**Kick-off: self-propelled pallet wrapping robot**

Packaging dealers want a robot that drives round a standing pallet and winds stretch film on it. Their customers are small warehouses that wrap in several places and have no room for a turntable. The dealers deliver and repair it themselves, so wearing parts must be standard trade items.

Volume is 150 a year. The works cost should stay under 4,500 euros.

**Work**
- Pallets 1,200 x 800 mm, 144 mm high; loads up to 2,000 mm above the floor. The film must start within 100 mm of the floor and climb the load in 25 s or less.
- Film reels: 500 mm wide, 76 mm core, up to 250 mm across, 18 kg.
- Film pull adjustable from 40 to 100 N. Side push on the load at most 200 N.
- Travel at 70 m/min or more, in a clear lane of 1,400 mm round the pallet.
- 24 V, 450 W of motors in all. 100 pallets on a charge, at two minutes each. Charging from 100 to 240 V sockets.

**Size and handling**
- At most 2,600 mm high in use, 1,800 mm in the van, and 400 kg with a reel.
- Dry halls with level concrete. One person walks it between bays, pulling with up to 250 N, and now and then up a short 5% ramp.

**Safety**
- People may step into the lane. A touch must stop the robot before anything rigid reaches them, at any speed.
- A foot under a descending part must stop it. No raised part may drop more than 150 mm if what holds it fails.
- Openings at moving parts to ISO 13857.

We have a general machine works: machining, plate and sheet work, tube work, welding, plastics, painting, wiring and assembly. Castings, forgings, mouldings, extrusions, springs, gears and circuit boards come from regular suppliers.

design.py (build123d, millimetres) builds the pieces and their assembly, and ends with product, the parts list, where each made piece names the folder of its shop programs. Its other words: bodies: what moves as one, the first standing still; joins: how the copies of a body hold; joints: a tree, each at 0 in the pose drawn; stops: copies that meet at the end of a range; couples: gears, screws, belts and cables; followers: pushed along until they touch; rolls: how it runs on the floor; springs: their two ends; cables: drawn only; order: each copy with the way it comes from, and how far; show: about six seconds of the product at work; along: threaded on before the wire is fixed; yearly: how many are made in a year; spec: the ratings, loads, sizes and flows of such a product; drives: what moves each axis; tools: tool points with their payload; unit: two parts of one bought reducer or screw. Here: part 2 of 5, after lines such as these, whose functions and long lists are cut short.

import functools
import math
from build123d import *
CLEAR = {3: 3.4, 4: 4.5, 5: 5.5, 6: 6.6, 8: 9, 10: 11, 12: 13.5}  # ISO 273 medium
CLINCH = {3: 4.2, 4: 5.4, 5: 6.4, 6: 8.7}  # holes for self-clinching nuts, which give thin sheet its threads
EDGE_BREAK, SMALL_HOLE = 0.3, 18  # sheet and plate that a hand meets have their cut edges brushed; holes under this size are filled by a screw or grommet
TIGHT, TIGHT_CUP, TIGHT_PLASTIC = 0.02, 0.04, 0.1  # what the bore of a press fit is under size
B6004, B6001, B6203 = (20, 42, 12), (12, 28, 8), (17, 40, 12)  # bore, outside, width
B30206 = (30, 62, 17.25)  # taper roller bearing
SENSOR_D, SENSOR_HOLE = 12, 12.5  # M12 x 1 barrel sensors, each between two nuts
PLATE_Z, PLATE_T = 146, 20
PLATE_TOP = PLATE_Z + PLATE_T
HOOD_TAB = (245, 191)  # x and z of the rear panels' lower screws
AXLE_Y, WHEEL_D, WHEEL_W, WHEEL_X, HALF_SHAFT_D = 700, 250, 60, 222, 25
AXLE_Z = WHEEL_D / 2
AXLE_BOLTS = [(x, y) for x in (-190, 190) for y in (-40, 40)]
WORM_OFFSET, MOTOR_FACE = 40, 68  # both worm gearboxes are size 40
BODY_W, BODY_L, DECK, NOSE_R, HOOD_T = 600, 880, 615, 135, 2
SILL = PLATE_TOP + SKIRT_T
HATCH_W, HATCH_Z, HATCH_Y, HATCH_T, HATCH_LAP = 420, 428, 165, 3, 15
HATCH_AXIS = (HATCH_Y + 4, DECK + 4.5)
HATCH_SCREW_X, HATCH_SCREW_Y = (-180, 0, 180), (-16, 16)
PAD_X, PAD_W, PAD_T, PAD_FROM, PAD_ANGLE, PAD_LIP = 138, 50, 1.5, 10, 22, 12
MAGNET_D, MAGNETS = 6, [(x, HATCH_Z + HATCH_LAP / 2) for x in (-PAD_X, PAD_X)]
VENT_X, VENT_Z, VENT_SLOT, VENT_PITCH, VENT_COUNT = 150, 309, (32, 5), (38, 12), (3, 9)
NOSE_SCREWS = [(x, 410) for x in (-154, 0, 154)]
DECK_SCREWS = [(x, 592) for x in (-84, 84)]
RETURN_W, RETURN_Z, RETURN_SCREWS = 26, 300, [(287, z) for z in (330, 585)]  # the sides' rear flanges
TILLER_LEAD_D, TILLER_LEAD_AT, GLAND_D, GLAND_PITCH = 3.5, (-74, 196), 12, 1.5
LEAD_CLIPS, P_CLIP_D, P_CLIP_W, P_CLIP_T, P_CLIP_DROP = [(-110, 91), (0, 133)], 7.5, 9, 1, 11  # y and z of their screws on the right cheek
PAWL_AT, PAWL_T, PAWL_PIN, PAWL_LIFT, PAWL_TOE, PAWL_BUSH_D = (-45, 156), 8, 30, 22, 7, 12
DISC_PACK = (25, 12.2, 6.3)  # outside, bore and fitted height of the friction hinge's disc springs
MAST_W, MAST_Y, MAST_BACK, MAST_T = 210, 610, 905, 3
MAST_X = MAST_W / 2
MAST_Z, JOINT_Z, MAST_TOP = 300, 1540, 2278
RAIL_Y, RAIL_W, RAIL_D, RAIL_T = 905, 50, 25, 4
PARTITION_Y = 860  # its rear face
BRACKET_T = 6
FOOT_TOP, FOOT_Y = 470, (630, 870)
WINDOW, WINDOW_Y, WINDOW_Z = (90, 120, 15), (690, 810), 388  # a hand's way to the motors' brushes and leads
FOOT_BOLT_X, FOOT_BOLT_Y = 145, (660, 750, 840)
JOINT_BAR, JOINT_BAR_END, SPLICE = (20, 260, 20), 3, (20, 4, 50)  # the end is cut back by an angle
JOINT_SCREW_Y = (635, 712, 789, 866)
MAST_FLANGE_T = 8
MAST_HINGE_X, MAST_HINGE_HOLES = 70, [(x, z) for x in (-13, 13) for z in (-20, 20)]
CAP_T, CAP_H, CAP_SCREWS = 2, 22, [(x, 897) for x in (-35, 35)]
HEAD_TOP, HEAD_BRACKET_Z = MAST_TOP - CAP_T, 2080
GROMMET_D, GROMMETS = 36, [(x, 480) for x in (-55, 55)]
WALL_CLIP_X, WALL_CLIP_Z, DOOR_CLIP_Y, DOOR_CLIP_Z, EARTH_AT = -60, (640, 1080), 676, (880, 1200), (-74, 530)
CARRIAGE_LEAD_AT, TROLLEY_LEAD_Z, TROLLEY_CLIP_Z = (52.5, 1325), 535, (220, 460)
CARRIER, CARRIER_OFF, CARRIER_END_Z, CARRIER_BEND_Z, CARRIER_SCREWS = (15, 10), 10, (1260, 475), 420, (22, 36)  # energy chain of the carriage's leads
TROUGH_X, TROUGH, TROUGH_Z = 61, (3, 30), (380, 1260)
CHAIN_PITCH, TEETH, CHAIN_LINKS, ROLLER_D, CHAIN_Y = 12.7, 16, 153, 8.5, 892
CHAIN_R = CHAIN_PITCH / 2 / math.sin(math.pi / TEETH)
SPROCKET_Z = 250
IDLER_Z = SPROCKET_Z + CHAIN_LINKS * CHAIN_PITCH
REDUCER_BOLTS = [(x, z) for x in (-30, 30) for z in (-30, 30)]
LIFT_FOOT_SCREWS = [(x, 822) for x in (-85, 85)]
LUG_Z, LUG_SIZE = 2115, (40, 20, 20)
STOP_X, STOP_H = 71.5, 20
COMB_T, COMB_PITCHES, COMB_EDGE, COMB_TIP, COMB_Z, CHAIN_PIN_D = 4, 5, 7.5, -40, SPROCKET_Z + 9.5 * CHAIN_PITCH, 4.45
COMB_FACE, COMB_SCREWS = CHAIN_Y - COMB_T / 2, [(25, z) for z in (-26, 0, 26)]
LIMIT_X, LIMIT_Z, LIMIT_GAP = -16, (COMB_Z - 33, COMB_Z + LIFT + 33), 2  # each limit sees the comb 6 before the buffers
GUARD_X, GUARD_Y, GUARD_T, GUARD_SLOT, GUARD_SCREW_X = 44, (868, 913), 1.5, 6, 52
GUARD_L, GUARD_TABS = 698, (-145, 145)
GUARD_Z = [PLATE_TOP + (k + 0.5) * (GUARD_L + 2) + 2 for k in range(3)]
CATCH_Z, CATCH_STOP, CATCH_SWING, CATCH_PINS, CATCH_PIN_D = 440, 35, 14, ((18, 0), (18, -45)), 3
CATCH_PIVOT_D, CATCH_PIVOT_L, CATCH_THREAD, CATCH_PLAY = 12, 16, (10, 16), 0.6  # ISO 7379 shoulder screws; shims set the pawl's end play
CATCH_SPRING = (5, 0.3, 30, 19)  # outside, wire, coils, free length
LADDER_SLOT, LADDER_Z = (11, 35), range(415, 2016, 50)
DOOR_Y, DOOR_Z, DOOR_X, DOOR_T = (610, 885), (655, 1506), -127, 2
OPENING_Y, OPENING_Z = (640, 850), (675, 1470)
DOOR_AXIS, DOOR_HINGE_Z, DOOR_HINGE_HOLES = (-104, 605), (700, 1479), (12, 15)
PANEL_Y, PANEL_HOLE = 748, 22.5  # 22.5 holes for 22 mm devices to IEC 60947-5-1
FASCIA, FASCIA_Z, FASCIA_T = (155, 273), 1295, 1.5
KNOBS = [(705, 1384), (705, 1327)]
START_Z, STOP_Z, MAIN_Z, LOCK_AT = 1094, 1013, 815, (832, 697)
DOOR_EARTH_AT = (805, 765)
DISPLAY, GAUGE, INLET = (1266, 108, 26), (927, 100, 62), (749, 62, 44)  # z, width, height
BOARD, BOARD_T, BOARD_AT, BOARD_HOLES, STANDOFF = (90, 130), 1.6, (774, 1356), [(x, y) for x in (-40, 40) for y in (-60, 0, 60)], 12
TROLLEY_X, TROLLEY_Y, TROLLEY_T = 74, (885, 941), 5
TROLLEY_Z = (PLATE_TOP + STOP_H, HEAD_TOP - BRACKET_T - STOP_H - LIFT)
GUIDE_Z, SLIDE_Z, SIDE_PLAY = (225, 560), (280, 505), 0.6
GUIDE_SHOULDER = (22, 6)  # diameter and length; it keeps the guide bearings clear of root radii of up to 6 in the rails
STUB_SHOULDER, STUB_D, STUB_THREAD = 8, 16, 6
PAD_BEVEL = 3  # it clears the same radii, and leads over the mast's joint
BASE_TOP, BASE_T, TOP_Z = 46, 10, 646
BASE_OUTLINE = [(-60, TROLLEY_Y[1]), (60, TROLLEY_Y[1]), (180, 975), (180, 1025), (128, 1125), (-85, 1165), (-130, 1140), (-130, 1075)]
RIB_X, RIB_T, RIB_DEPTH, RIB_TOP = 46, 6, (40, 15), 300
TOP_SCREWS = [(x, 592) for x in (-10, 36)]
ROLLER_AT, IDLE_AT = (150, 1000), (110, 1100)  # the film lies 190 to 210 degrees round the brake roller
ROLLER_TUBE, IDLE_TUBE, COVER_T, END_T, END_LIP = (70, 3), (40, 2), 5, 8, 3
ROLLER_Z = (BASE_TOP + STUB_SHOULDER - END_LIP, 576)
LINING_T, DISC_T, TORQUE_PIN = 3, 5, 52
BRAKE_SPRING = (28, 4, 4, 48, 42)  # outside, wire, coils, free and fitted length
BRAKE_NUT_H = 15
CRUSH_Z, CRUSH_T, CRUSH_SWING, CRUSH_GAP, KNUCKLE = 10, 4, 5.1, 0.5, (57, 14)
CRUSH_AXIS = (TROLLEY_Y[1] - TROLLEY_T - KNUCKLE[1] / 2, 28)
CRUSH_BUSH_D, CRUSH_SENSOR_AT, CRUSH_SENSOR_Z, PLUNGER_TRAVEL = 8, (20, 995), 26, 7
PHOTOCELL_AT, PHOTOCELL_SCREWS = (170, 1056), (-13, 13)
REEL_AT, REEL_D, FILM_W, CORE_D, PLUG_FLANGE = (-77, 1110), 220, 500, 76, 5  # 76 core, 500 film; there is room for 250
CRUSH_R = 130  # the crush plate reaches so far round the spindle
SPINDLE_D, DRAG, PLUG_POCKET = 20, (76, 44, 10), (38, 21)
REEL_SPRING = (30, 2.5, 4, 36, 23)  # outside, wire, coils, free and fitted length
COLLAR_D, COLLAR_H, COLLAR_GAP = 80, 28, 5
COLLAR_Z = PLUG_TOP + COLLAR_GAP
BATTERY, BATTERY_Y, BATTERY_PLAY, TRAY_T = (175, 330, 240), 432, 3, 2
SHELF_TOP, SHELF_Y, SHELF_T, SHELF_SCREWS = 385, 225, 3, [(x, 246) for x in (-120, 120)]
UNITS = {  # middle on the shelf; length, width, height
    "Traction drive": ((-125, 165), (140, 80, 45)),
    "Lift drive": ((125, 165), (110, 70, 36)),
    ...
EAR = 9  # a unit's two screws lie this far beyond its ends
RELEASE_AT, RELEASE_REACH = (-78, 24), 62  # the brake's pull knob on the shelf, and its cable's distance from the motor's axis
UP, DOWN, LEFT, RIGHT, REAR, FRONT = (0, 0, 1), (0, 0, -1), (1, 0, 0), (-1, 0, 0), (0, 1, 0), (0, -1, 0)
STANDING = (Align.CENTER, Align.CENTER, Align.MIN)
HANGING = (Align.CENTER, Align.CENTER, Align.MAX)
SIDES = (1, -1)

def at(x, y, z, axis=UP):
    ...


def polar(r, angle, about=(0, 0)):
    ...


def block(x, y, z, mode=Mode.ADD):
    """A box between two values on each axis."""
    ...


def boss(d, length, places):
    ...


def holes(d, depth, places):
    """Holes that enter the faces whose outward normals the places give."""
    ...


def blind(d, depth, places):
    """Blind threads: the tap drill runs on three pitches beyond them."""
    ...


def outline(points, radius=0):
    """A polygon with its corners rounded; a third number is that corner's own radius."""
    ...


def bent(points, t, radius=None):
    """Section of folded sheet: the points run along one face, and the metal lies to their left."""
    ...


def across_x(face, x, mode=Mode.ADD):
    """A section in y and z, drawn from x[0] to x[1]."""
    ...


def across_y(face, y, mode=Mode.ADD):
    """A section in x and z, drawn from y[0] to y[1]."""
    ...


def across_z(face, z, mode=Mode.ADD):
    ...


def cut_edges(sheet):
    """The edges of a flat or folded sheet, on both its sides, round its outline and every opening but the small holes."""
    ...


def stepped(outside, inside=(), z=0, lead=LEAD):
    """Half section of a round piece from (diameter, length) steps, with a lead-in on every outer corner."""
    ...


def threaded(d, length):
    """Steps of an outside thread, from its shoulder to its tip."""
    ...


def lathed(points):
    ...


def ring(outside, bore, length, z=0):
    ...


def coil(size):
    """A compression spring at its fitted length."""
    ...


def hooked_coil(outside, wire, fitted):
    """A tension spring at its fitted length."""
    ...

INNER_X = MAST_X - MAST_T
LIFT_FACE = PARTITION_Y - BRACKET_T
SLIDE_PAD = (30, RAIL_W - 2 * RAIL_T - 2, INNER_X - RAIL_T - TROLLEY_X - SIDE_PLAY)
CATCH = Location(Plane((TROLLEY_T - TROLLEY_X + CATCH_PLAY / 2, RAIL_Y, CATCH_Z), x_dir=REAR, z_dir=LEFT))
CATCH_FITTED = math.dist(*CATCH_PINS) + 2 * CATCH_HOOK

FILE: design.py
# ---------------------------------------------------------------- hood
def make_hood_wrap():
    # Nose and deck in one sheet.
    with BuildPart() as wrap:
        across_x(bent([(BODY_L, DECK), (0, DECK), (0, SILL)], HOOD_T, NOSE_R - HOOD_T), (-BODY_W / 2, BODY_W / 2))
        block((HATCH_LAP - HATCH_W / 2, HATCH_W / 2 - HATCH_LAP), (-1, HATCH_Y - 3), (HATCH_Z + HATCH_LAP, DECK + 1), Mode.SUBTRACT)
        block((-MAST_X - 2, MAST_X + 2), (MAST_Y - 2, BODY_L + 1), (DECK - 5, DECK + 1), Mode.SUBTRACT)
        with BuildSketch(Plane.XZ):
            with Locations(*[(s * VENT_X, VENT_Z) for s in SIDES]), GridLocations(*VENT_PITCH, *VENT_COUNT):
                SlotOverall(*VENT_SLOT)
        extrude(amount=-HOOD_T, mode=Mode.SUBTRACT)
        holes(CLEAR[5], HOOD_T, [at(x, 0, z, FRONT) for x, z in NOSE_SCREWS])
        holes(CLEAR[6], HOOD_T, [at(*p, DECK) for p in DECK_SCREWS])
        holes(CLINCH[4], HOOD_T, [at(x, HATCH_AXIS[0] + HATCH_SCREW_Y[1], DECK) for x in HATCH_SCREW_X])
        chamfer(cut_edges(wrap), EDGE_BREAK)
    return wrap.part


def make_hood_side(side):
    x, top, bend = BODY_W / 2, DECK - HOOD_T, BODY_L - 10
    with BuildPart() as sheet:
        across_x(outline([(HOOD_T, SILL), (bend, SILL), (bend, top), (HOOD_T, top, NOSE_R - HOOD_T)]), (x - HOOD_T, x))
        across_z(bent([(x, bend), (x, BODY_L), (x - RETURN_W, BODY_L)], HOOD_T), (RETURN_Z, top))
        block((x - HOOD_T, x), (bend, BODY_L), (SILL, RETURN_Z - HOOD_T))
        holes(CLINCH[6], HOOD_T, [at(x, BODY_L, z, REAR) for x, z in RETURN_SCREWS])
        if side < 0:
            mirror(about=Plane.YZ, mode=Mode.REPLACE)
        chamfer(cut_edges(sheet), EDGE_BREAK)
    return sheet.part


def make_hood_side_left():
    return make_hood_side(1)


def make_hood_side_right():
    return make_hood_side(-1)


def make_rear_panel():
    # With these two off and the tiller folded, the hood lifts 38 and draws off forward under the door, its nose raised as it goes
    with BuildPart() as panel:
        across_y(outline([(MAST_X + 3, SILL), (BODY_W / 2, SILL), (BODY_W / 2, DECK), (MAST_X + 3, DECK)], 3), (-HOOD_T / 2, HOOD_T / 2))
        holes(CLEAR[6], HOOD_T, [at(x, HOOD_T / 2, z, REAR) for x, z in (HOOD_TAB, *RETURN_SCREWS)])
        chamfer(cut_edges(panel), EDGE_BREAK)
    return panel.part


def make_hatch():
    with BuildPart() as hatch:
        across_x(bent([(0, HATCH_Z), (0, DECK), (HATCH_Y, DECK)], HATCH_T, NOSE_R), (-HATCH_W / 2, HATCH_W / 2))
        holes(5, HATCH_T, [at(x, HATCH_AXIS[0] + HATCH_SCREW_Y[0], DECK + HATCH_T) for x in HATCH_SCREW_X])
        holes(MAGNET_D + 0.1, HATCH_T, [at(x, -HATCH_T, z, FRONT) for x, z in MAGNETS])
    return hatch.part


def make_hatch_pad():
    # About the axis of the nose
    face = -NOSE_R - HATCH_T
    with BuildPart() as pad:
        with BuildSketch(Plane.XY):
            with Locations((0, face - PAD_T / 2)):
                Rectangle(PAD_W, PAD_T)
        revolve(axis=Axis((0, 0, 0), RIGHT), revolution_arc=PAD_ANGLE)
        across_x(bent([(face - PAD_LIP, -6), (face, -6), (face, 0)], PAD_T, 2), (-PAD_W / 2, PAD_W / 2))
    return pad.part


# ---------------------------------------------------------------- mast
def mast_hinge_holes(side, z):
    return [at(side * MAST_HINGE_X + x, MAST_Y, JOINT_Z + h, FRONT) for x, h in MAST_HINGE_HOLES if h * z > 0]


def service_windows(x, thickness, origin=(0, 0)):
    with BuildSketch(Plane.YZ.offset(x)) as windows:
        with Locations(*[(y - origin[0], WINDOW_Z - origin[1]) for y in WINDOW_Y]):
            RectangleRounded(*WINDOW)
    extrude(windows.sketch, thickness, mode=Mode.SUBTRACT)


def make_lower_mast(side):
    # One half, butt welded to the other down the front and ground flush; the right half has the door's opening.
    with BuildPart() as half:
        across_z(bent([(0, MAST_Y), (MAST_X, MAST_Y), (MAST_X, MAST_BACK)], MAST_T), (MAST_Z, JOINT_Z))
        service_windows(INNER_X, MAST_T)
        if side < 0:
            mirror(about=Plane.YZ, mode=Mode.REPLACE)
            with BuildSketch(Plane.YZ.offset(-MAST_X)):
                with Locations((sum(OPENING_Y) / 2, sum(OPENING_Z) / 2)):
                    RectangleRounded(OPENING_Y[1] - OPENING_Y[0], OPENING_Z[1] - OPENING_Z[0], 5)
            extrude(amount=MAST_T, mode=Mode.SUBTRACT)
            holes(CLINCH[4], MAST_T, [at(DOOR_AXIS[0] + DOOR_HINGE_HOLES[0], MAST_Y, z + s * DOOR_HINGE_HOLES[1], FRONT) for z in DOOR_HINGE_Z for s in SIDES])
            holes(5, MAST_T, [at(EARTH_AT[0], MAST_Y, EARTH_AT[1], FRONT)])
        holes(CLINCH[6], MAST_T, mast_hinge_holes(side, -1))
        holes(GROMMET_D, MAST_T, [at(x, MAST_Y, z, FRONT) for x, z in GROMMETS if x * side > 0])
        chamfer(cut_edges(half), EDGE_BREAK)
    return half.part


def make_lower_mast_left():
    return make_lower_mast(1)


def make_lower_mast_right():
    return make_lower_mast(-1)


def make_upper_mast(side):
    # One half; the two meet in turned-in flanges down the front.
    with BuildPart() as half:
        across_z(bent([(0, MAST_Y + 25), (0, MAST_Y), (MAST_X, MAST_Y), (MAST_X, MAST_BACK)], MAST_T), (JOINT_Z, HEAD_TOP - BRACKET_T))
        holes(CLINCH[6], MAST_T, mast_hinge_holes(1, 1))
        holes(CLEAR[6], MAST_T, [at(MAST_X, y, JOINT_Z + JOINT_BAR[2] / 2, LEFT) for y in JOINT_SCREW_Y])
        if side < 0:
            mirror(about=Plane.YZ, mode=Mode.REPLACE)
        chamfer(cut_edges(half), EDGE_BREAK)
    return half.part


def make_upper_mast_left():
    return make_upper_mast(1)


def make_upper_mast_right():
    return make_upper_mast(-1)


def guard_screws(y, low, high):
    """The guards' screws between two heights."""
    return [at(s * GUARD_SCREW_X, y, middle + z, REAR) for middle in GUARD_Z for z in GUARD_TABS for s in SIDES if low < middle + z < high]


def make_chain_guard():
    # Three pairs shut chain and sprockets in but for a slot for the comb: 6 wide and 13 from the chain, to ISO 13857
    with BuildPart() as guard:
        across_z(bent([(GUARD_X, GUARD_Y[0]), (GUARD_X, GUARD_Y[1]), (GUARD_SLOT / 2, GUARD_Y[1])], GUARD_T), (-GUARD_L / 2, GUARD_L / 2))
        for z in GUARD_TABS:
            across_z(bent([(GUARD_X - GUARD_T, GUARD_Y[0]), (GUARD_X - GUARD_T, PARTITION_Y), (GUARD_SCREW_X + 6.5, PARTITION_Y)], GUARD_T), (z - 15, z + 15))
        holes(5.5, GUARD_T, [at(GUARD_SCREW_X, PARTITION_Y + GUARD_T, z, REAR) for z in GUARD_TABS])
        chamfer(cut_edges(guard), EDGE_BREAK)
    return guard.part


def ladder(low, high):
    """The slots for the fall catch between two heights."""
    with BuildSketch(Plane.XZ.offset(-PARTITION_Y)) as slots:
        with Locations(*[(CATCH.position.X + PAWL_T / 2, z) for z in LADDER_Z if low < z < high]):
            RectangleRounded(*LADDER_SLOT, 1)
    extrude(slots.sketch, MAST_T, mode=Mode.SUBTRACT)


def carrier_screws(end, y, way):
    """The screws of the energy chain's fixed (0) or moving (1) bracket."""
    return [at(CARRIAGE_LEAD_AT[0], y, CARRIER_END_Z[end] + z, way) for z in CARRIER_SCREWS]


def make_lower_partition():
    # Keeps the chain from the wiring
    with BuildPart() as wall:
        block((-INNER_X, INNER_X), (PARTITION_Y - MAST_T, PARTITION_Y), (MAST_Z, JOINT_Z))
        holes(SENSOR_HOLE, MAST_T, [at(LIMIT_X, PARTITION_Y, LIMIT_Z[0], REAR)])
        holes(CLINCH[4], MAST_T, guard_screws(PARTITION_Y, MAST_Z, JOINT_Z) + carrier_screws(0, PARTITION_Y, REAR))
        ladder(MAST_Z, JOINT_Z)
        holes(16, MAST_T, [at(CARRIAGE_LEAD_AT[0], PARTITION_Y, CARRIAGE_LEAD_AT[1], REAR)])
    return wall.part


def make_upper_partition():
    # Notched round the joint bars, so that no finger gets behind the guards there
    with BuildPart() as wall:
        for half, low in ((INNER_X, JOINT_Z + JOINT_BAR[2] + 1), (INNER_X - JOINT_BAR[0] - 1, JOINT_Z + 1)):
            block((-half, half), (PARTITION_Y - MAST_T, PARTITION_Y), (low, HEAD_BRACKET_Z))
        holes(SENSOR_HOLE, MAST_T, [at(LIMIT_X, PARTITION_Y, LIMIT_Z[1], REAR)])
        holes(CLINCH[4], MAST_T, guard_screws(PARTITION_Y, JOINT_Z, MAST_TOP))
        ladder(JOINT_Z, MAST_TOP)
    return wall.part


def make_trough_strip():
    # The energy chain hangs between it and the chain guard
    with BuildPart() as strip:
        block((0, TROUGH[0]), (0, TROUGH[1]), (0, TROUGH_Z[1] - TROUGH_Z[0]))
    return strip.part


def make_rail(length):
    # Channel 50 x 25 x 4, its back on y = 0, drawn without its root radii
    with BuildPart() as rail:
        with BuildSketch():
            Rectangle(RAIL_W, RAIL_D, align=(Align.CENTER, Align.MIN))
            with Locations((0, RAIL_T)):
                Rectangle(RAIL_W - 2 * RAIL_T, RAIL_D, align=(Align.CENTER, Align.MIN), mode=Mode.SUBTRACT)
        extrude(amount=length)
    return rail.part


def make_lower_rail():
    return make_rail(JOINT_Z - PLATE_TOP)


def make_upper_rail():
    return make_rail(HEAD_TOP - BRACKET_T - JOINT_Z)


def make_rail_splice():
    # Welded behind the lower rail; the upper rail's foot stands between it and the joint bar, in line with the lower
    with BuildPart() as splice:
        Box(*SPLICE, align=(Align.CENTER, Align.MIN, Align.CENTER))
    return splice.part


def make_mast_foot():
    # Origin where its heel meets the base plate
    length = FOOT_Y[1] - FOOT_Y[0]
    with BuildPart() as foot:
        across_y(bent([(0, FOOT_TOP - PLATE_TOP), (0, 0), (FOOT_BOLT_X - MAST_X + 24, 0)], BRACKET_T), (-length / 2, length / 2))
        service_windows(0, BRACKET_T, (sum(FOOT_Y) / 2, PLATE_TOP))
        holes(CLEAR[12], BRACKET_T, [at(FOOT_BOLT_X - MAST_X, y - sum(FOOT_Y) / 2, BRACKET_T) for y in FOOT_BOLT_Y])
    return foot.part


def make_deck_angle():
    top = DECK - HOOD_T
    with BuildPart() as angle:
        across_x(bent([(MAST_Y, top - 35), (MAST_Y, top), (MAST_Y - 32, top)], MAST_T), (-96, 96))
        holes(CLINCH[6], MAST_T, [at(*p, top) for p in DECK_SCREWS])
    return angle.part


def make_mast_flange():
    front, back = MAST_Y + MAST_T, PARTITION_Y - MAST_T
    with BuildPart() as flange:
        with BuildSketch():
            add(outline([(-INNER_X, front, 4), (INNER_X, front, 4), (INNER_X, back), (-INNER_X, back)]))
            with Locations((0, (front + back) / 2)):
                RectangleRounded(120, 190, 20, mode=Mode.SUBTRACT)
        extrude(amount=MAST_FLANGE_T)
    return flange.part


def make_joint_bar():
    # Welded on the lower mast, flush with its wall and against its rail: the upper mast drops over the two, and its eight screws draw it onto them.
    # Origin under its rear end, which is cut back for the mast's fold
    width, length, height = JOINT_BAR
    with BuildPart() as bar:
        across_x(outline([(-length, 0), (0, 0), (-height * math.tan(math.radians(JOINT_BAR_END)), height), (-length, height)]), (-width / 2, width / 2))
        holes(6, width, [at(width / 2, y - RAIL_Y + RAIL_W / 2, height / 2, LEFT) for y in JOINT_SCREW_Y])
    return bar.part


def make_head_bracket():
    # Carries the chain's idler in a slot, the top buffers and the cap
    with BuildPart() as bracket:
        across_x(bent([(RAIL_Y + RAIL_W / 2 - 5, HEAD_TOP), (LIFT_FACE, HEAD_TOP), (LIFT_FACE, HEAD_BRACKET_Z)], BRACKET_T), (-INNER_X, INNER_X))
        with BuildSketch(Plane.XZ.offset(-LIFT_FACE)):
            with Locations((0, IDLER_Z)):
                SlotCenterToCenter(26, 12.5, rotation=90)
        extrude(amount=-BRACKET_T, mode=Mode.SUBTRACT)
        holes(6, BRACKET_T, [at(*p, HEAD_TOP) for p in CAP_SCREWS + [(s * STOP_X, RAIL_Y) for s in SIDES]])
    return bracket.part


def make_tension_lug():
    # Tapped M8 after welding
    with BuildPart() as lug:
        Box(*LUG_SIZE, align=STANDING)
        holes(8, LUG_SIZE[2], [at(0, 1, LUG_SIZE[2])])
    return lug.part


def make_idler_axle():
    # Origin on the shoulder that the M12 nut draws against the bracket
    seat = CHAIN_Y - 9 - PARTITION_Y
    with BuildPart() as axle:
        revolve(stepped([*threaded(12, 24)[::-1], (32, seat - 4), (22, 4), (16, 17.5)], z=-24), Axis.Z)
        blind(8, 16, [at(0, 0, seat + 17.5)])
    return axle.part


def make_lift_bracket():
    with BuildPart() as bracket:
        across_x(bent([(LIFT_FOOT_SCREWS[0][1] - 20, PLATE_TOP), (PARTITION_Y, PLATE_TOP), (PARTITION_Y, MAST_Z - 3)], BRACKET_T), (-98, 98))
        holes(CLEAR[8], BRACKET_T, [at(*p, PLATE_TOP + BRACKET_T) for p in LIFT_FOOT_SCREWS])
        holes(CLEAR[8], BRACKET_T, [at(x, PARTITION_Y, SPROCKET_Z + z, REAR) for x, z in REDUCER_BOLTS])
        holes(40.5, BRACKET_T, [at(0, PARTITION_Y, SPROCKET_Z, REAR)])
    return bracket.part


def make_mast_cap():
    x, y, low, bend = MAST_X + CAP_T + 0.5, (MAST_Y - CAP_T - 0.5, RAIL_Y + RAIL_W / 2 + CAP_T + 0.5), MAST_TOP - CAP_H, 2 * CAP_T + 1
    with BuildPart() as cap:
        across_y(bent([(x, low), (x, MAST_TOP), (-x, MAST_TOP), (-x, low)], CAP_T), (y[0] + bend, y[1] - bend))
        across_x(bent([(y[1], low), (y[1], MAST_TOP), (y[0], MAST_TOP), (y[0], low)], CAP_T), (bend - x, x - bend))
        for s in SIDES:  # the side flanges run on to close the corners
            block((s * x, s * (x - CAP_T)), y, (low, MAST_TOP - bend - CAP_T))
        holes(CLEAR[6], CAP_T, [at(*p, MAST_TOP) for p in CAP_SCREWS])
        chamfer(cut_edges(cap), EDGE_BREAK)
    return cap.part


# ---------------------------------------------------------------- door
def on_door(y, z, proud=0):
    """A place on the door's face; its x runs forward and its y upward."""
    return Location(Plane((DOOR_X - proud, y, z), x_dir=FRONT, z_dir=RIGHT))


def module_cutout(module, proud, depth):
    z, width, height = module
    with Locations(on_door(PANEL_Y, z, proud)):
        Box(width - 21, height - 5, depth, align=HANGING, mode=Mode.SUBTRACT)


def module_screws(module, proud):
    return [on_door(PANEL_Y + s * (module[1] / 2 - 5), module[0], proud) for s in SIDES]


def board_screws(proud):
    return [on_door(BOARD_AT[0] + x, BOARD_AT[1] + y, proud) for x, y in BOARD_HOLES]


def make_door():
    rim, bend = -MAST_X - 0.5, 2 * DOOR_T + 1
    with BuildPart() as door:
        across_z(bent([(rim, DOOR_Y[1]), (DOOR_X, DOOR_Y[1]), (DOOR_X, DOOR_Y[0]), (rim, DOOR_Y[0])], DOOR_T), (DOOR_Z[0] + bend, DOOR_Z[1] - bend))
        across_y(bent([(rim, DOOR_Z[1]), (DOOR_X, DOOR_Z[1]), (DOOR_X, DOOR_Z[0]), (rim, DOOR_Z[0])], DOOR_T), (DOOR_Y[0] + bend, DOOR_Y[1] - bend))
        for y in ((DOOR_Y[0], DOOR_Y[0] + DOOR_T), (DOOR_Y[1] - DOOR_T, DOOR_Y[1])):  # the long flanges run on to close the corners
            block((DOOR_X + bend + DOOR_T, rim), y, DOOR_Z)
        holes(PANEL_HOLE, DOOR_T, [on_door(*p) for p in KNOBS + [LOCK_AT] + [(PANEL_Y, z) for z in (START_Z, STOP_Z, MAIN_Z)]])
        for module in (DISPLAY, GAUGE, INLET):
            module_cutout(module, 0, DOOR_T)
            holes(CLINCH[3], DOOR_T, module_screws(module, 0))
        holes(CLINCH[3], DOOR_T, board_screws(0))
        holes(5, DOOR_T, [on_door(*DOOR_EARTH_AT)])
        holes(CLINCH[4], DOOR_T, [at(DOOR_AXIS[0] - DOOR_HINGE_HOLES[0], DOOR_Y[0], z + s * DOOR_HINGE_HOLES[1], FRONT) for z in DOOR_HINGE_Z for s in SIDES])
        chamfer(cut_edges(door), EDGE_BREAK)
    return door.part


def make_fascia():
    with BuildPart() as fascia:
        with BuildSketch(Plane(on_door(PANEL_Y, FASCIA_Z))):
            RectangleRounded(*FASCIA, 5)
        extrude(amount=FASCIA_T)
        holes(PANEL_HOLE, FASCIA_T, [on_door(*p, FASCIA_T) for p in KNOBS])
        module_cutout(DISPLAY, FASCIA_T, FASCIA_T)
        holes(CLEAR[3], FASCIA_T, module_screws(DISPLAY, FASCIA_T))
        chamfer(cut_edges(fascia), EDGE_BREAK)
    return fascia.part


def make_logic_board():
    with BuildPart() as board:
        with BuildSketch():
            Rectangle(*BOARD)
            with Locations(*BOARD_HOLES):
                Circle(1.6, mode=Mode.SUBTRACT)
        extrude(amount=BOARD_T)
    return board.part


# ---------------------------------------------------------------- film carriage
def make_trolley():
    web = (TROLLEY_Y[1] - TROLLEY_T, TROLLEY_Y[1])
    with BuildPart() as trolley:
        across_z(bent([(TROLLEY_X, TROLLEY_Y[0]), (TROLLEY_X, web[1]), (-TROLLEY_X, web[1]), (-TROLLEY_X, TROLLEY_Y[0])], TROLLEY_T), TROLLEY_Z)
        block((-56, 56), web, (BASE_TOP - BASE_T, TROLLEY_Z[0]))
        block((-KNUCKLE[0] / 2, KNUCKLE[0] / 2), web, (CRUSH_AXIS[1] - KNUCKLE[1] / 2, BASE_TOP - BASE_T))
        block((-30, 60), web, (TROLLEY_Z[1], TOP_Z - 10))
        holes(10.2, 2 * TROLLEY_X, [at(TROLLEY_X, RAIL_Y, z, LEFT) for z in GUIDE_Z])
        holes(CLEAR[6], 2 * TROLLEY_X, [at(TROLLEY_X, RAIL_Y, z, LEFT) for z in SLIDE_Z])
        holes(CLEAR[6], TROLLEY_T, [at(x, web[1], COMB_Z + z, REAR) for x, z in COMB_SCREWS])
        holes(CLEAR[8], TROLLEY_T, [at(x, web[1], z, REAR) for x, z in TOP_SCREWS])
        holes(4, TROLLEY_T, carrier_screws(1, web[1], REAR))
        holes(CATCH_PIVOT_D, TROLLEY_T, [at(-TROLLEY_X, RAIL_Y, CATCH_Z + z, RIGHT) for z in (0, CATCH_STOP)])  # reamed for the catch's ISO 7379 shoulder screws
        holes(CATCH_PIN_D - TIGHT, TROLLEY_T, [at(-TROLLEY_X, RAIL_Y + CATCH_PINS[1][0], CATCH_Z + CATCH_PINS[1][1], RIGHT)])
        holes(CLEAR[8], TROLLEY_T, guard_screws(web[1], *TROLLEY_Z))  # a key's way to the guards' screws
        holes(16, TROLLEY_T, [at(CARRIAGE_LEAD_AT[0], web[1], TROLLEY_LEAD_Z, REAR)])
        chamfer(cut_edges(trolley), EDGE_BREAK)
    return trolley.part


def make_carriage_base():
    with BuildPart() as base:
        across_z(outline(BASE_OUTLINE, 10), (0, BASE_T))
        holes(10.2, BASE_T, [at(*p, BASE_T) for p in (ROLLER_AT, IDLE_AT, REEL_AT)])
        holes(SENSOR_HOLE, BASE_T, [at(*CRUSH_SENSOR_AT, BASE_T)])
        chamfer(cut_edges(base), EDGE_BREAK)
    return base.part


def make_carriage_rib():
    # Keeps the base level under a full reel; the clipped corner clears the weld.
    height = RIB_TOP - BASE_TOP
    with BuildPart() as rib:
        across_x(outline([(8, 0), (RIB_DEPTH[0], 0), (RIB_DEPTH[0], 120, 50), (RIB_DEPTH[1], height, 5), (0, height), (0, 8)]), (-RIB_T / 2, RIB_T / 2))
    return rib.part


def make_carriage_top():
    y, top = TROLLEY_Y[1], TOP_Z + BRACKET_T
    with BuildPart() as plate:
        across_x(bent([(y + 20, top), (y, top), (y, TOP_SCREWS[0][1] - 18)], BRACKET_T), (-30, 60))
        across_z(outline([(-30, y + 20), (60, y + 20), (200, 965, 20), (200, 1090, 15), (102, 1130, 18), (68, 1040, 20)]), (TOP_Z, top))
        holes(CLEAR[8], BRACKET_T, [at(x, y + BRACKET_T, z, REAR) for x, z in TOP_SCREWS])
        holes(CLEAR[8], BRACKET_T, [at(*p, top) for p in (ROLLER_AT, IDLE_AT)])
        holes(8.4, BRACKET_T, [at(ROLLER_AT[0] - TORQUE_PIN, ROLLER_AT[1], top)])
        holes(5, BRACKET_T, [at(PHOTOCELL_AT[0], PHOTOCELL_AT[1] + y, top) for y in PHOTOCELL_SCREWS])
    return plate.part


def make_stub(seat, stud, shoulder=(STUB_D, STUB_SHOULDER), width=B6001[2]):
    # Origin on the shoulder at its M10 end.
    with BuildPart() as stub:
        revolve(stepped([*threaded(10, stud)[::-1], shoulder, (seat, width)], z=-stud), Axis.Z)
    return stub.part


def make_stub_axle():
    # Carries a guide bearing, whose outer ring runs in the rail.
    return make_stub(B6203[0] + 0.01, TROLLEY_T + STUB_THREAD, GUIDE_SHOULDER, B6203[2])


def make_foot_stub():
    # A roller's lower bearing floats on it.
    return make_stub(B6001[0] - 0.02, BASE_T + STUB_THREAD)


def make_slide_pad():
    # Guides the trolley sideways on the back of the rail.
    with BuildPart() as pad:
        Box(*SLIDE_PAD, align=STANDING)
        chamfer(pad.edges().group_by(Axis.Z)[-1], PAD_BEVEL)
        holes(6, 30, [at(0, 0, 0, DOWN)])
    return pad.part


def make_chain_comb():
    # Closes the chain's loop: each end of the chain is pinned to it by a riveted joining link. Its face is the flag for both limit sensors.
    pin, back = COMB_PITCHES * CHAIN_PITCH / 2, TROLLEY_Y[1] - TROLLEY_T
    with BuildPart() as comb:
        across_z(bent([(COMB_TIP, COMB_FACE), (COMB_T / 2, COMB_FACE), (COMB_T / 2, back - COMB_T), (-COMB_TIP, back - COMB_T)], COMB_T, 1.5 * COMB_T), (-pin - COMB_EDGE, pin + COMB_EDGE))
        holes(CHAIN_PIN_D + 0.05, COMB_T, [at(-CHAIN_R, COMB_FACE, s * pin, FRONT) for s in SIDES])
        holes(CLEAR[6], COMB_T, [at(x, back, z, REAR) for x, z in COMB_SCREWS])
    return comb.part


def make_catch_pawl():
    # Fall catch, drawn about its pivot. Its own weight holds it back against a spring of 0.6 times that moment. In a fall it is weightless,
    # and the spring throws its tooth into the partition's slots: the carriage stops within 100.
    with BuildPart() as pawl:
        with BuildSketch():
            add(outline([(-40, -55, 1), (-24, -51, 4), (2, -14, 10), (24, -9, 6), (24, 7, 6), (13, 14, 6), (13, CATCH_STOP + 13, 12), (-23, CATCH_STOP + 11, 12), (-20, 8, 20), (-39, -20, 20)]))
            SlotArc(Edge.make_circle(CATCH_STOP, start_angle=90, end_angle=90 + CATCH_SWING), CATCH_PIVOT_D + 0.4, mode=Mode.SUBTRACT)
            Circle(CATCH_PIVOT_D / 2 + 0.25, mode=Mode.SUBTRACT)
        extrude(amount=PAWL_T)
        holes(CATCH_PIN_D - TIGHT, PAWL_T, [at(*CATCH_PINS[0], PAWL_T)])
    return pawl.part


def make_catch_spring():
    return hooked_coil(*CATCH_SPRING[:2], CATCH_FITTED)


def make_roller_tube(size):
    return ring(size[0], size[0] - 2 * size[1], ROLLER_Z[1] - ROLLER_Z[0] - 2 * END_T)


def make_brake_roller():
    return make_roller_tube(ROLLER_TUBE)


def make_idle_roller():
    return make_roller_tube(IDLE_TUBE)


def make_roller_cover():
    return ring(ROLLER_TUBE[0] + 2 * COVER_T, ROLLER_TUBE[0], FILM_W)


def make_roller_end(size):
    # The bearing goes in from inside, against the lip that the roller hangs by.
    with BuildPart() as end:
        revolve(stepped([(size[0], END_T), (size[0] - 2 * size[1] - 0.2, 14)], [(22, END_LIP), (B6001[1] - TIGHT, B6001[2] + 1), (30, END_T + 13 - END_LIP - B6001[2])]), Axis.Z)
    return end.part


def make_brake_roller_end():
    return make_roller_end(ROLLER_TUBE)


def make_idle_roller_end():
    return make_roller_end(IDLE_TUBE)


def make_top_stub():
    # Its upper half is M16, for the brake nut. The screw under its bearing takes the spring's thrust, so none goes through the carriage.
    seat = B6001[2] - 0.5
    with BuildPart() as stub:
        revolve(stepped([(B6001[0] + 0.01, seat), (STUB_D, TOP_Z - ROLLER_Z[1] + END_LIP)], z=-END_LIP - seat), Axis.Z)
        blind(8, 16, [at(0, 0, TOP_Z - ROLLER_Z[1])])
        blind(5, 11, [at(0, 0, -END_LIP - seat, DOWN)])
    return stub.part


def make_brake_lining():
    return ring(ROLLER_TUBE[0] - 2, 36, LINING_T)


def make_brake_disc():
    # Its forked tail bears on the torque pin.
    with BuildPart() as disc:
        with BuildSketch():
            Circle(ROLLER_TUBE[0] / 2)
            add(outline([(0, -11), (0, 11), (-TORQUE_PIN - 9, 11, 3), (-TORQUE_PIN - 9, -11, 3)]))
            with Locations((-TORQUE_PIN - 7, 0)):
                SlotCenterToCenter(18, 8.6, mode=Mode.SUBTRACT)
            Circle(STUB_D / 2 + 0.15, mode=Mode.SUBTRACT)
        extrude(amount=DISC_T)
    return disc.part


def make_brake_spring():
    return coil(BRAKE_SPRING)


def make_brake_nut():
    # Sets the film's pull, the reel's drag included: 33 to 120 N over four turns, 88 N as drawn.
    with BuildPart() as nut:
        revolve(stepped([(34, 5), (60, BRAKE_NUT_H - 5)], [(STUB_D, BRAKE_NUT_H)]), Axis.Z)
    return nut.part


def make_reel_spindle():
    # Ground shaft, 20 h6.
    with BuildPart() as spindle:
        Cylinder(SPINDLE_D / 2, COLLAR_Z + COLLAR_H - BASE_TOP, align=STANDING)
        blind(10, 22, [at(0, 0, 0, DOWN)])
    return spindle.part


def make_core_plug():
    # Fits the 76 mm core of a film reel, and slips over the spindle by hand as a plain bearing. The upper one's pocket takes the spring.
    with BuildPart() as plug:
        revolve(stepped([(96, PLUG_FLANGE), (CORE_D - 0.5, 25), (CORE_D - 3, 5)], [PLUG_POCKET, (SPINDLE_D + 0.5, PLUG_FLANGE + 30 - PLUG_POCKET[1])]), Axis.Z)
    return plug.part


def make_reel_drag():
    # The lower plug rubs on its bare face under the reel's weight and the spring: 22 N of back pull, full or empty. That slows a full reel
    # at 2.6 m/s2, so it doesn't overrun at a corner, and the film grips the brake roller up to 120 N at a friction of 0.5.
    return ring(*DRAG)


def make_reel_spring():
    # 62 N, with the collar pushed down to 5 over the plug.
    return coil(REEL_SPRING)


def make_reel_collar():
    with BuildPart() as collar:
        revolve(stepped([(COLLAR_D, COLLAR_H)], [(SPINDLE_D + 0.25, COLLAR_H)]), Axis.Z)
        holes(8, COLLAR_D / 2, [at(-COLLAR_D / 2, 0, COLLAR_H / 2, RIGHT)])
    return collar.part

def make_crush_plate():
    # Hinged at its front, so it can't cock, and as wide as the largest reel. Its two ears hang against the trolley's web.
    # 7 N at its rear edge and 70 N at its front corner lift it; the switch has opened after a third of its swing.
    (y, z), half, (reel_x, reel_y) = CRUSH_AXIS, KNUCKLE[0] / 2 + CRUSH_GAP + CRUSH_T, REEL_AT
    front, web, root, flat, top = y - 8, TROLLEY_Y[1] - TROLLEY_T, y + 16, half - 2.5 * CRUSH_T - 1, z + 32
    tray = [(flat, root, 0), (flat, root + 5, 0), (190, 960), (195, 1035), (140, 1135), (-10, reel_y + CRUSH_R, 60), (reel_x - CRUSH_R, reel_y + CRUSH_R, CRUSH_R), (reel_x - CRUSH_R, 1040, 60),
            (-90, root + 5), (-flat, root + 5, 0), (-flat, root, 0)]
    with BuildPart() as plate:
        across_y(bent([(-half, top), (-half, CRUSH_Z), (half, CRUSH_Z), (half, top)], CRUSH_T, 1.5 * CRUSH_T), (front, root))
        across_x(outline([(web, top), (web, z + 6), (root, z + 2), (root, top)]), (-half, half), Mode.SUBTRACT)
        across_x(outline([(front, z + 8), (front + 5, top), (front, top)]), (-half, half), Mode.SUBTRACT)
        across_z(outline(tray, 15), (CRUSH_Z, CRUSH_Z + CRUSH_T))
        holes(CRUSH_BUSH_D + 0.3, 2 * half, [at(half, y, z, LEFT)])
        chamfer(cut_edges(plate), EDGE_BREAK)
    return plate.part


def make_crush_knuckle():
    # Welded to the trolley; the crush plate turns on a bush at each end.
    with BuildPart() as knuckle:
        Box(KNUCKLE[0], KNUCKLE[1], KNUCKLE[1])
        blind(5, 12, [at(s * KNUCKLE[0] / 2, 0, 0, (s, 0, 0)) for s in SIDES])
    return knuckle.part


def make_crush_bush():
    with BuildPart() as bush:
        seat = CRUSH_T + 2 * CRUSH_GAP
        revolve(stepped([(CRUSH_BUSH_D, seat), (13, 2)], [(5.3, seat + 2)], lead=0.3), Axis.Z)
    return bush.part


def make_photocell_bracket():
    with BuildPart() as bracket:
        across_y(bent([(-14, 0), (22, 0), (22, 60)], MAST_T), (-24, 24))
        holes(CLEAR[5], MAST_T, [at(0, y, MAST_T) for y in PHOTOCELL_SCREWS])
        holes(SENSOR_HOLE, MAST_T, [at(22, 0, 40, LEFT)])
    return bracket.part


# ---------------------------------------------------------------- standard parts
ACROSS_FLATS = {4: 7, 5: 8, 6: 10, 8: 13, 10: 16, 12: 18, 20: 30}
NUT_H = {4: 3.2, 5: 4.7, 6: 5.2, 8: 6.8, 10: 8.4, 12: 10.8, 20: 18}
CAP_HEAD = {4: 7, 5: 8.5, 6: 10, 8: 13, 10: 16, 12: 18}
BUTTON_HEAD = {3: 5.7, 4: 7.6, 5: 9.5, 6: 10.5, 8: 14, 10: 17.5}
SOCKET = {3: 2.5, 4: 3, 5: 4, 6: 5, 8: 6, 10: 8, 12: 10}
CLINCH_BODY = {3: (6.3, 1.5), 4: (7.9, 2), 5: (8.7, 2), 6: (11, 4)}
WASHER = {"ISO7089 M4": (9, 4.3, 0.8), "ISO7089 M8": (16, 8.4, 1.6), "ISO7089 M12": (24, 13, 2.5), "ISO7089 M20": (37, 21, 3)}


def hexagon(across, z, mode=Mode.ADD):
    across_z(outline([polar(across / math.sqrt(3), 60 * k) for k in range(6)]), z, mode)


@functools.cache
def standard(name):
    """A screw, nut, washer, pin or standoff by its designation."""
    if name in WASHER:
        return ring(*WASHER[name])
    kind, size = name.split()
    d, length = (*map(int, size.lstrip("M").split("x")), 0)[:2]
    with BuildPart() as part:
        if kind in ("ISO4032", "ISO4035", "ISO10511"):
            hexagon(ACROSS_FLATS[d], (0, d / 2 if kind == "ISO4035" else NUT_H[d]))
            if kind == "ISO10511":
                with Locations((0, 0, NUT_H[d])):
                    Cone(0.47 * ACROSS_FLATS[d], 0.4 * ACROSS_FLATS[d], max(0.3 * d, 5 - NUT_H[d]), align=STANDING)
            Hole(d / 2)
        elif kind == "ISO2338":
            revolve(stepped([(d, length)], lead=d / 10), Axis.Z)
        elif kind == "STANDOFF":
            revolve(stepped([(CLINCH[d], length)], [(d, length)], lead=0), Axis.Z)
        elif kind == "CLINCH":
            revolve(stepped([(CLINCH[d], 0.9), CLINCH_BODY[d]], [(d, 0.9 + CLINCH_BODY[d][1])], -0.9, lead=0), Axis.Z)
        elif kind == "STUD":
            revolve(lathed([(0, 0), (d / 2, 0), (d / 2, length - 0.6), (d / 2 - 0.6, length), (0, length)]), Axis.Z)
        else:
            revolve(lathed([(0, 0), (0, -length), (d / 2 - 0.4, -length), (d / 2, 0.4 - length), (d / 2, 0)]), Axis.Z)
            if kind == "ISO4762":
                revolve(lathed([(0, 0), (CAP_HEAD[d] / 2, 0), (CAP_HEAD[d] / 2, 0.9 * d), (CAP_HEAD[d] / 2 - 0.1 * d, d), (0, d)]), Axis.Z)
                hexagon(SOCKET[d], (0.45 * d, d), Mode.SUBTRACT)
            elif kind == "ISO7380":
                revolve(lathed([(0, 0), (BUTTON_HEAD[d] / 2, 0), (BUTTON_HEAD[d] / 2, 0.3 * d, 0.3 * d), (0.4 * d, 0.55 * d), (0, 0.55 * d)]), Axis.Z)
                hexagon(0.62 * d, (0.2 * d, d), Mode.SUBTRACT)
            elif kind == "ISO4017":
                hexagon(ACROSS_FLATS[d], (0, 0.64 * d))
    return part.part


def round_part(outside, inside=(), z=0, lead=0):
    with BuildPart() as part:
        revolve(stepped(outside, inside, z, lead), Axis.Z)
    return part.part


def bearing_ring(size, outer):
    bore, outside, width = size
    middle = round(bore + 0.32 * (outside - bore), 1)
    return round_part([(outside if outer else middle, width)], [(middle + 0.1 if outer else bore, width)], lead=0.3)


def make_taper_ring(cup):
    # 30206, standing on the back of its cone.
    bore, outside, width = B30206
    with BuildPart() as part:
        revolve(lathed([(26.25, 3.25), (outside / 2, 3.25), (outside / 2, width), (22.75, width)] if cup else [(bore / 2 + 1, 0), (27, 0), (23, 16), (bore / 2, 16), (bore / 2, 1)]), Axis.Z)
    return part.part


def make_key(width, height, length):
    # DIN 6885 A, lying along z with its height along x.
    with BuildPart() as key:
        with BuildSketch(Plane.YZ):
            SlotOverall(length, width, rotation=90)
        extrude(amount=height)
    return key.part


def make_disc_pack():
    # Four disc springs, nested in pairs and set against each other, at three quarters of their travel: 5.8 kN, and 16 N m at the tiller's bushes.
    outside, bore, height = DISC_PACK
    with BuildPart() as pack:
        revolve(lathed([(outside / 2, 0), (outside / 2, height / 2 - 0.15), (outside / 2 - 3, height / 2), (outside / 2, height / 2 + 0.15), (outside / 2, height),
                        (outside / 2 - 3, height), (bore / 2, height - 0.15), (bore / 2, 0.15), (outside / 2 - 3, 0)]), Axis.Z)
    return pack.part


def make_spring_pin(length):
    # Grooved pin with a neck for a spring's hook, DIN 1469; origin in the neck.
    return round_part([(CATCH_PIN_D, length - 3), (CATCH_PIN_D - 1, 1), (CATCH_PIN_D, 2)], z=2.5 - length, lead=0.2)


def make_catch_screw():
    # Shoulder screw ISO 7379, origin under its head. Its plain shank passes pawl and trolley, and takes the 23 kN of an arrest.
    with BuildPart() as screw:
        revolve(stepped([CATCH_THREAD, (CATCH_PIVOT_D - 0.03, CATCH_PIVOT_L), (18, 9)], z=-CATCH_PIVOT_L - CATCH_THREAD[1], lead=0.2), Axis.Z)
        hexagon(6, (4, 9), Mode.SUBTRACT)
    return screw.part


def make_tyre(outside, bore, width, shoulder):
    with BuildPart() as tyre:
        revolve(lathed([(bore / 2, -width / 2), (outside / 2, -width / 2, shoulder), (outside / 2, width / 2, shoulder), (bore / 2, width / 2)]), Axis.Z)
    return tyre.part


def make_rear_hub():
    w = WHEEL_W / 2
    half = [(HALF_SHAFT_D / 2, w), (28, w), (30, 4, 5), (88, 4, 5), (90, w - 4), (95, w - 4)]
    with BuildPart() as hub:
        revolve(lathed(half + [(p[0], -p[1], *p[2:]) for p in half[::-1]]), Axis.Z)
        block((0, HALF_SHAFT_D / 2 + 3.3), (-4, 4), (-w, w), Mode.SUBTRACT)
    return hub.part


def make_buffer(d, height, stud, length):
    # Stands on z = 0, its stud below.
    return round_part([(stud, length), (d, height)], z=-length, lead=0.5)


def make_grommet(hole, wall):
    return round_part([(hole + 5, 2), (hole, wall), (hole + 2, 2)], [(hole - 7, wall + 4)], z=-2)


# ---------------------------------------------------------------- gearmotors
GEARBOX_X, TRACTION_MOTOR, LIFT_MOTOR = 36, (90, 170), (70, 135)  # half width; diameter and length
SPROCKET_W, SPROCKET_HUB, LIFT_SHAFT_D = 7.2, 20, 18
SPROCKET_SEAT = CHAIN_Y - SPROCKET_W / 2 - SPROCKET_HUB - LIFT_FACE + GEARBOX_X
TRANSAXLE = Pos(0, AXLE_Y, AXLE_Z)
REDUCER = Location((0, LIFT_FACE - GEARBOX_X, SPROCKET_Z), (0, 0, 90))


def gearbox(motor):
    """Size 40 worm case: the output lies along x, the worm stands upright in front of it."""
    across_x(outline([(-62, -48), (48, -48), (48, 48), (-10, MOTOR_FACE - 8), (-62, MOTOR_FACE - 8)], 10), (-GEARBOX_X, GEARBOX_X))
    boss(motor[0], 8, [at(0, -WORM_OFFSET, MOTOR_FACE - 8)])
    holes(70, 52, [at(26, 0, 0, LEFT)])
    holes(19, 60, [at(0, -WORM_OFFSET, 30)])
    holes(12.1, MOTOR_FACE + 42, [at(0, -WORM_OFFSET, MOTOR_FACE)])


def make_transaxle():
    with BuildPart() as case:
        gearbox(TRACTION_MOTOR)
        boss(40, WHEEL_X - 7 - GEARBOX_X, [at(s * GEARBOX_X, 0, 0, (s, 0, 0)) for s in SIDES])
        for x, y in AXLE_BOLTS:
            block((x - 18, x + 18), (0, y * 1.35), (6, PLATE_Z - AXLE_Z))
        holes(CLEAR[10], 15, [at(x, y, PLATE_Z - AXLE_Z) for x, y in AXLE_BOLTS])
        holes(HALF_SHAFT_D + 0.1, 2 * WHEEL_X, [at(WHEEL_X, 0, 0, LEFT)])
    return case.part


def make_half_shaft(driven):
    # Along z from the middle of the differential, whose cage and worm wheel go with the right one.
    start = -10 if driven else 10.5
    with BuildPart() as shaft:
        revolve(stepped([(64, 20) if driven else (50, 15), (HALF_SHAFT_D, WHEEL_X - 6.5 - start - (20 if driven else 15)), (32, 6.5), (HALF_SHAFT_D, WHEEL_W - 1), (12, 22)], z=start), Axis.Z)
        add(Pos(HALF_SHAFT_D / 2 - 4, 0, WHEEL_X + WHEEL_W / 2) * make_key(8, 7, 45), mode=Mode.SUBTRACT)
    return shaft.part


def make_lift_reducer():
    with BuildPart() as case:
        gearbox(LIFT_MOTOR)
        boss(40, 4, [at(GEARBOX_X, 0, 0, LEFT)])
        holes(25.1, 2 * GEARBOX_X + 1, [at(GEARBOX_X + 4, 0, 0, LEFT)])
        holes(8, 16, [at(GEARBOX_X, y, z, LEFT) for y, z in REDUCER_BOLTS])
    return case.part


def make_lift_shaft():
    length = SPROCKET_HUB + SPROCKET_W - 0.5
    with BuildPart() as shaft:
        revolve(stepped([(25, 22), (64, 20), (25, SPROCKET_SEAT - 10), (LIFT_SHAFT_D, length)], z=-32), Axis.Z)
        add(Pos(LIFT_SHAFT_D / 2 - 3.5, 0, SPROCKET_SEAT + 13) * make_key(6, 6, 20), mode=Mode.SUBTRACT)
        holes(8, 20, [at(0, 0, SPROCKET_SEAT + length)])
    return shaft.part


def make_motor(size):
    # Magnet shell, end shields and brush caps, standing on its flange.
    d, length = size
    with BuildPart() as motor:
        revolve(stepped([(d, 12), (d - 3, length - 42), (d, 30)], [(12.1, 10), (d - 22, length - 20), (12.1, 10)]), Axis.Z)
        boss(16, 8, [at(s * (d / 2 - 3), 0, length - 18, (s, 0, 0)) for s in SIDES])
    return motor.part


def make_rotor(size):
    # Worm, shaft, armature and commutator; origin level with the output shaft.
    d, length = size
    return round_part([(12, 18), (15, 44), (12, MOTOR_FACE - 6), (d - 24, length - 52), (26, 22), (12, 13)], z=-40)


def make_traction_brake():
    with BuildPart() as brake:
        revolve(stepped([(84, 8), (70, 6), (84, 22)], [(14, 36)]), Axis.Z)
        for z in (0, 30):  # cable stop and release lever, for pushing with flat batteries
            block((-6, 6), (30, RELEASE_REACH + 8), (z, z + 6))
        holes(2, 6, [at(0, RELEASE_REACH, 6)])
    return brake.part


def make_sprocket(driver):
    # 08B, 16 teeth, its tooth plate about z = 0.
    with BuildPart() as wheel:
        with BuildSketch():
            Circle(CHAIN_R + 2.2)
            with PolarLocations(CHAIN_R, TEETH):
                Circle(ROLLER_D / 2 + 0.02, mode=Mode.SUBTRACT)
                Polygon((-1.5, -3.9), (3, -5.2), (3, 5.2), (-1.5, 3.9), align=None, mode=Mode.SUBTRACT)
        extrude(amount=SPROCKET_W / 2, both=True)
        if driver:
            boss(42, SPROCKET_HUB, [at(0, 0, -SPROCKET_W / 2, DOWN)])
            block((0, LIFT_SHAFT_D / 2 + 2.8), (-3, 3), (-40, 40), Mode.SUBTRACT)
        else:
            Cylinder(22, 12)
        Hole(LIFT_SHAFT_D / 2 if driver else 12.55)
    return wheel.part


def make_chain():
    # About the lower sprocket with y upward: its rollers, the two pins in the comb, and its side plates as two unbroken bands
    run, comb, pin = CHAIN_LINKS * CHAIN_PITCH, COMB_Z - SPROCKET_Z, COMB_PITCHES * CHAIN_PITCH / 2
    rollers = [(s * CHAIN_R, k * CHAIN_PITCH) for s in SIDES for k in range(1, CHAIN_LINKS) if s < 0 or abs(k * CHAIN_PITCH - comb) > pin + 1]
    rollers += [polar(CHAIN_R, s * 360 * k / TEETH, (0, run * (s > 0))) for s in SIDES for k in range(TEETH // 2 + 1)]
    with BuildPart() as chain:
        with BuildSketch(Plane.XY.offset(-8), Plane.XY.offset(3.9)):
            with Locations((0, run / 2)):
                SlotCenterToCenter(run, 2 * CHAIN_R + 12, rotation=90)
                SlotCenterToCenter(run, 2 * CHAIN_R - 12, rotation=90, mode=Mode.SUBTRACT)
        extrude(amount=4.1)
        with Locations(*rollers):
            Cylinder(ROLLER_D / 2, 7.8)
        with Locations(*[(CHAIN_R, comb + s * pin) for s in SIDES]):
            Cylinder(CHAIN_PIN_D / 2, 7.8)
    return chain.part


# ---------------------------------------------------------------- electrics and fittings
SENSOR_L, BARREL_D, BARREL_L, BEZEL_T = 40, 22, 32, 4
LOCK_REACH = -INNER_X - DOOR_X + 0.7
TERMINAL = (55, 135, 18)  # a battery's posts: across, along, height


def make_battery():
    width, length, height = BATTERY
    with BuildPart() as battery:
        across_z(outline([(s * width / 2, u * length / 2) for s, u in ((1, 1), (-1, 1), (-1, -1), (1, -1))], 8), (0, height))
        fillet(battery.edges().group_by(Axis.Z)[0], 4)
        boss(17, TERMINAL[2], [at(TERMINAL[0], s * TERMINAL[1], height) for s in SIDES])
        boss(26, 6, [at(-30, s * y, height) for s in SIDES for y in (35, 85, 135)])
    return battery.part


def make_battery_pad():
    # Foam, drawn squeezed from 4; it takes up the batteries' tolerance at the four lips.
    with BuildPart() as pad:
        block((-150, 150), (0, BATTERY_PLAY), (8, 23))
    return pad.part


def make_unit(name, fins=0):
    # A drive, relay or charger: a case on two feet with ears, and a terminal strip along its rear.
    length, width, height = UNITS[name][1]
    with BuildPart() as unit:
        across_z(outline([(s * (length / 2 + 2 * EAR), u * width / 2) for s, u in ((1, 1), (-1, 1), (-1, -1), (1, -1))], 5), (0, SHELF_T))
        across_x(outline([(-width / 2, SHELF_T), (width / 2, SHELF_T), (width / 2, 0.6 * height), (0.3 * width, 0.6 * height), (0.3 * width, height, 3), (-width / 2, height, 3)]), (-length / 2, length / 2))
        block((6 - length / 2, length / 2 - 6), (-width / 2, width / 2), (0, SHELF_T), Mode.SUBTRACT)
        for k in range(fins):
            x = (k + 0.5) * length / fins - length / 2
            block((x - 3, x + 3), (-width / 2, 0.3 * width), (height - 8, height), Mode.SUBTRACT)
        holes(CLEAR[5], SHELF_T, [at(s * (length / 2 + EAR), 0, SHELF_T) for s in SIDES])
    return unit.part


def make_earth_lug():
    with BuildPart() as lug:
        with BuildSketch():
            Circle(5)
            with Locations((0, 9)):
                Rectangle(5, 12)
            Circle(2.65, mode=Mode.SUBTRACT)
        extrude(amount=0.8)
        boss(5.5, 9, [at(0, 8, 2.75, REAR)])
    return lug.part


def make_cable_clamp():
    # Lies on z = 0; the cables pass side by side along y.
    with BuildPart() as clamp:
        block((-32, 32), (-10, 10), (0, 2))
        across_y(outline([(-28, 2), (28, 2), (28, 13, 3), (-28, 13, 3)]), (-5, 5))
        block((-26, 26), (-5, 5), (2, 11), Mode.SUBTRACT)
    return clamp.part


def make_lead_clip():
    # Lies on x = 0, about its screw; the lead passes along y below it.
    half, eye = P_CLIP_W / 2, (-P_CLIP_D / 2, -P_CLIP_DROP)
    with BuildPart() as clip:
        across_x(outline([(-half, -P_CLIP_DROP), (half, -P_CLIP_DROP), (half, half, 4), (-half, half, 4)]), (-P_CLIP_T, 0))
        boss(P_CLIP_D, P_CLIP_W, [at(eye[0], -half, eye[1], REAR)])
        holes(TILLER_LEAD_D, P_CLIP_W, [at(eye[0], half, eye[1], REAR)])
        holes(CLEAR[4], P_CLIP_T, [at(0, 0, 0, LEFT)])
    return clip.part
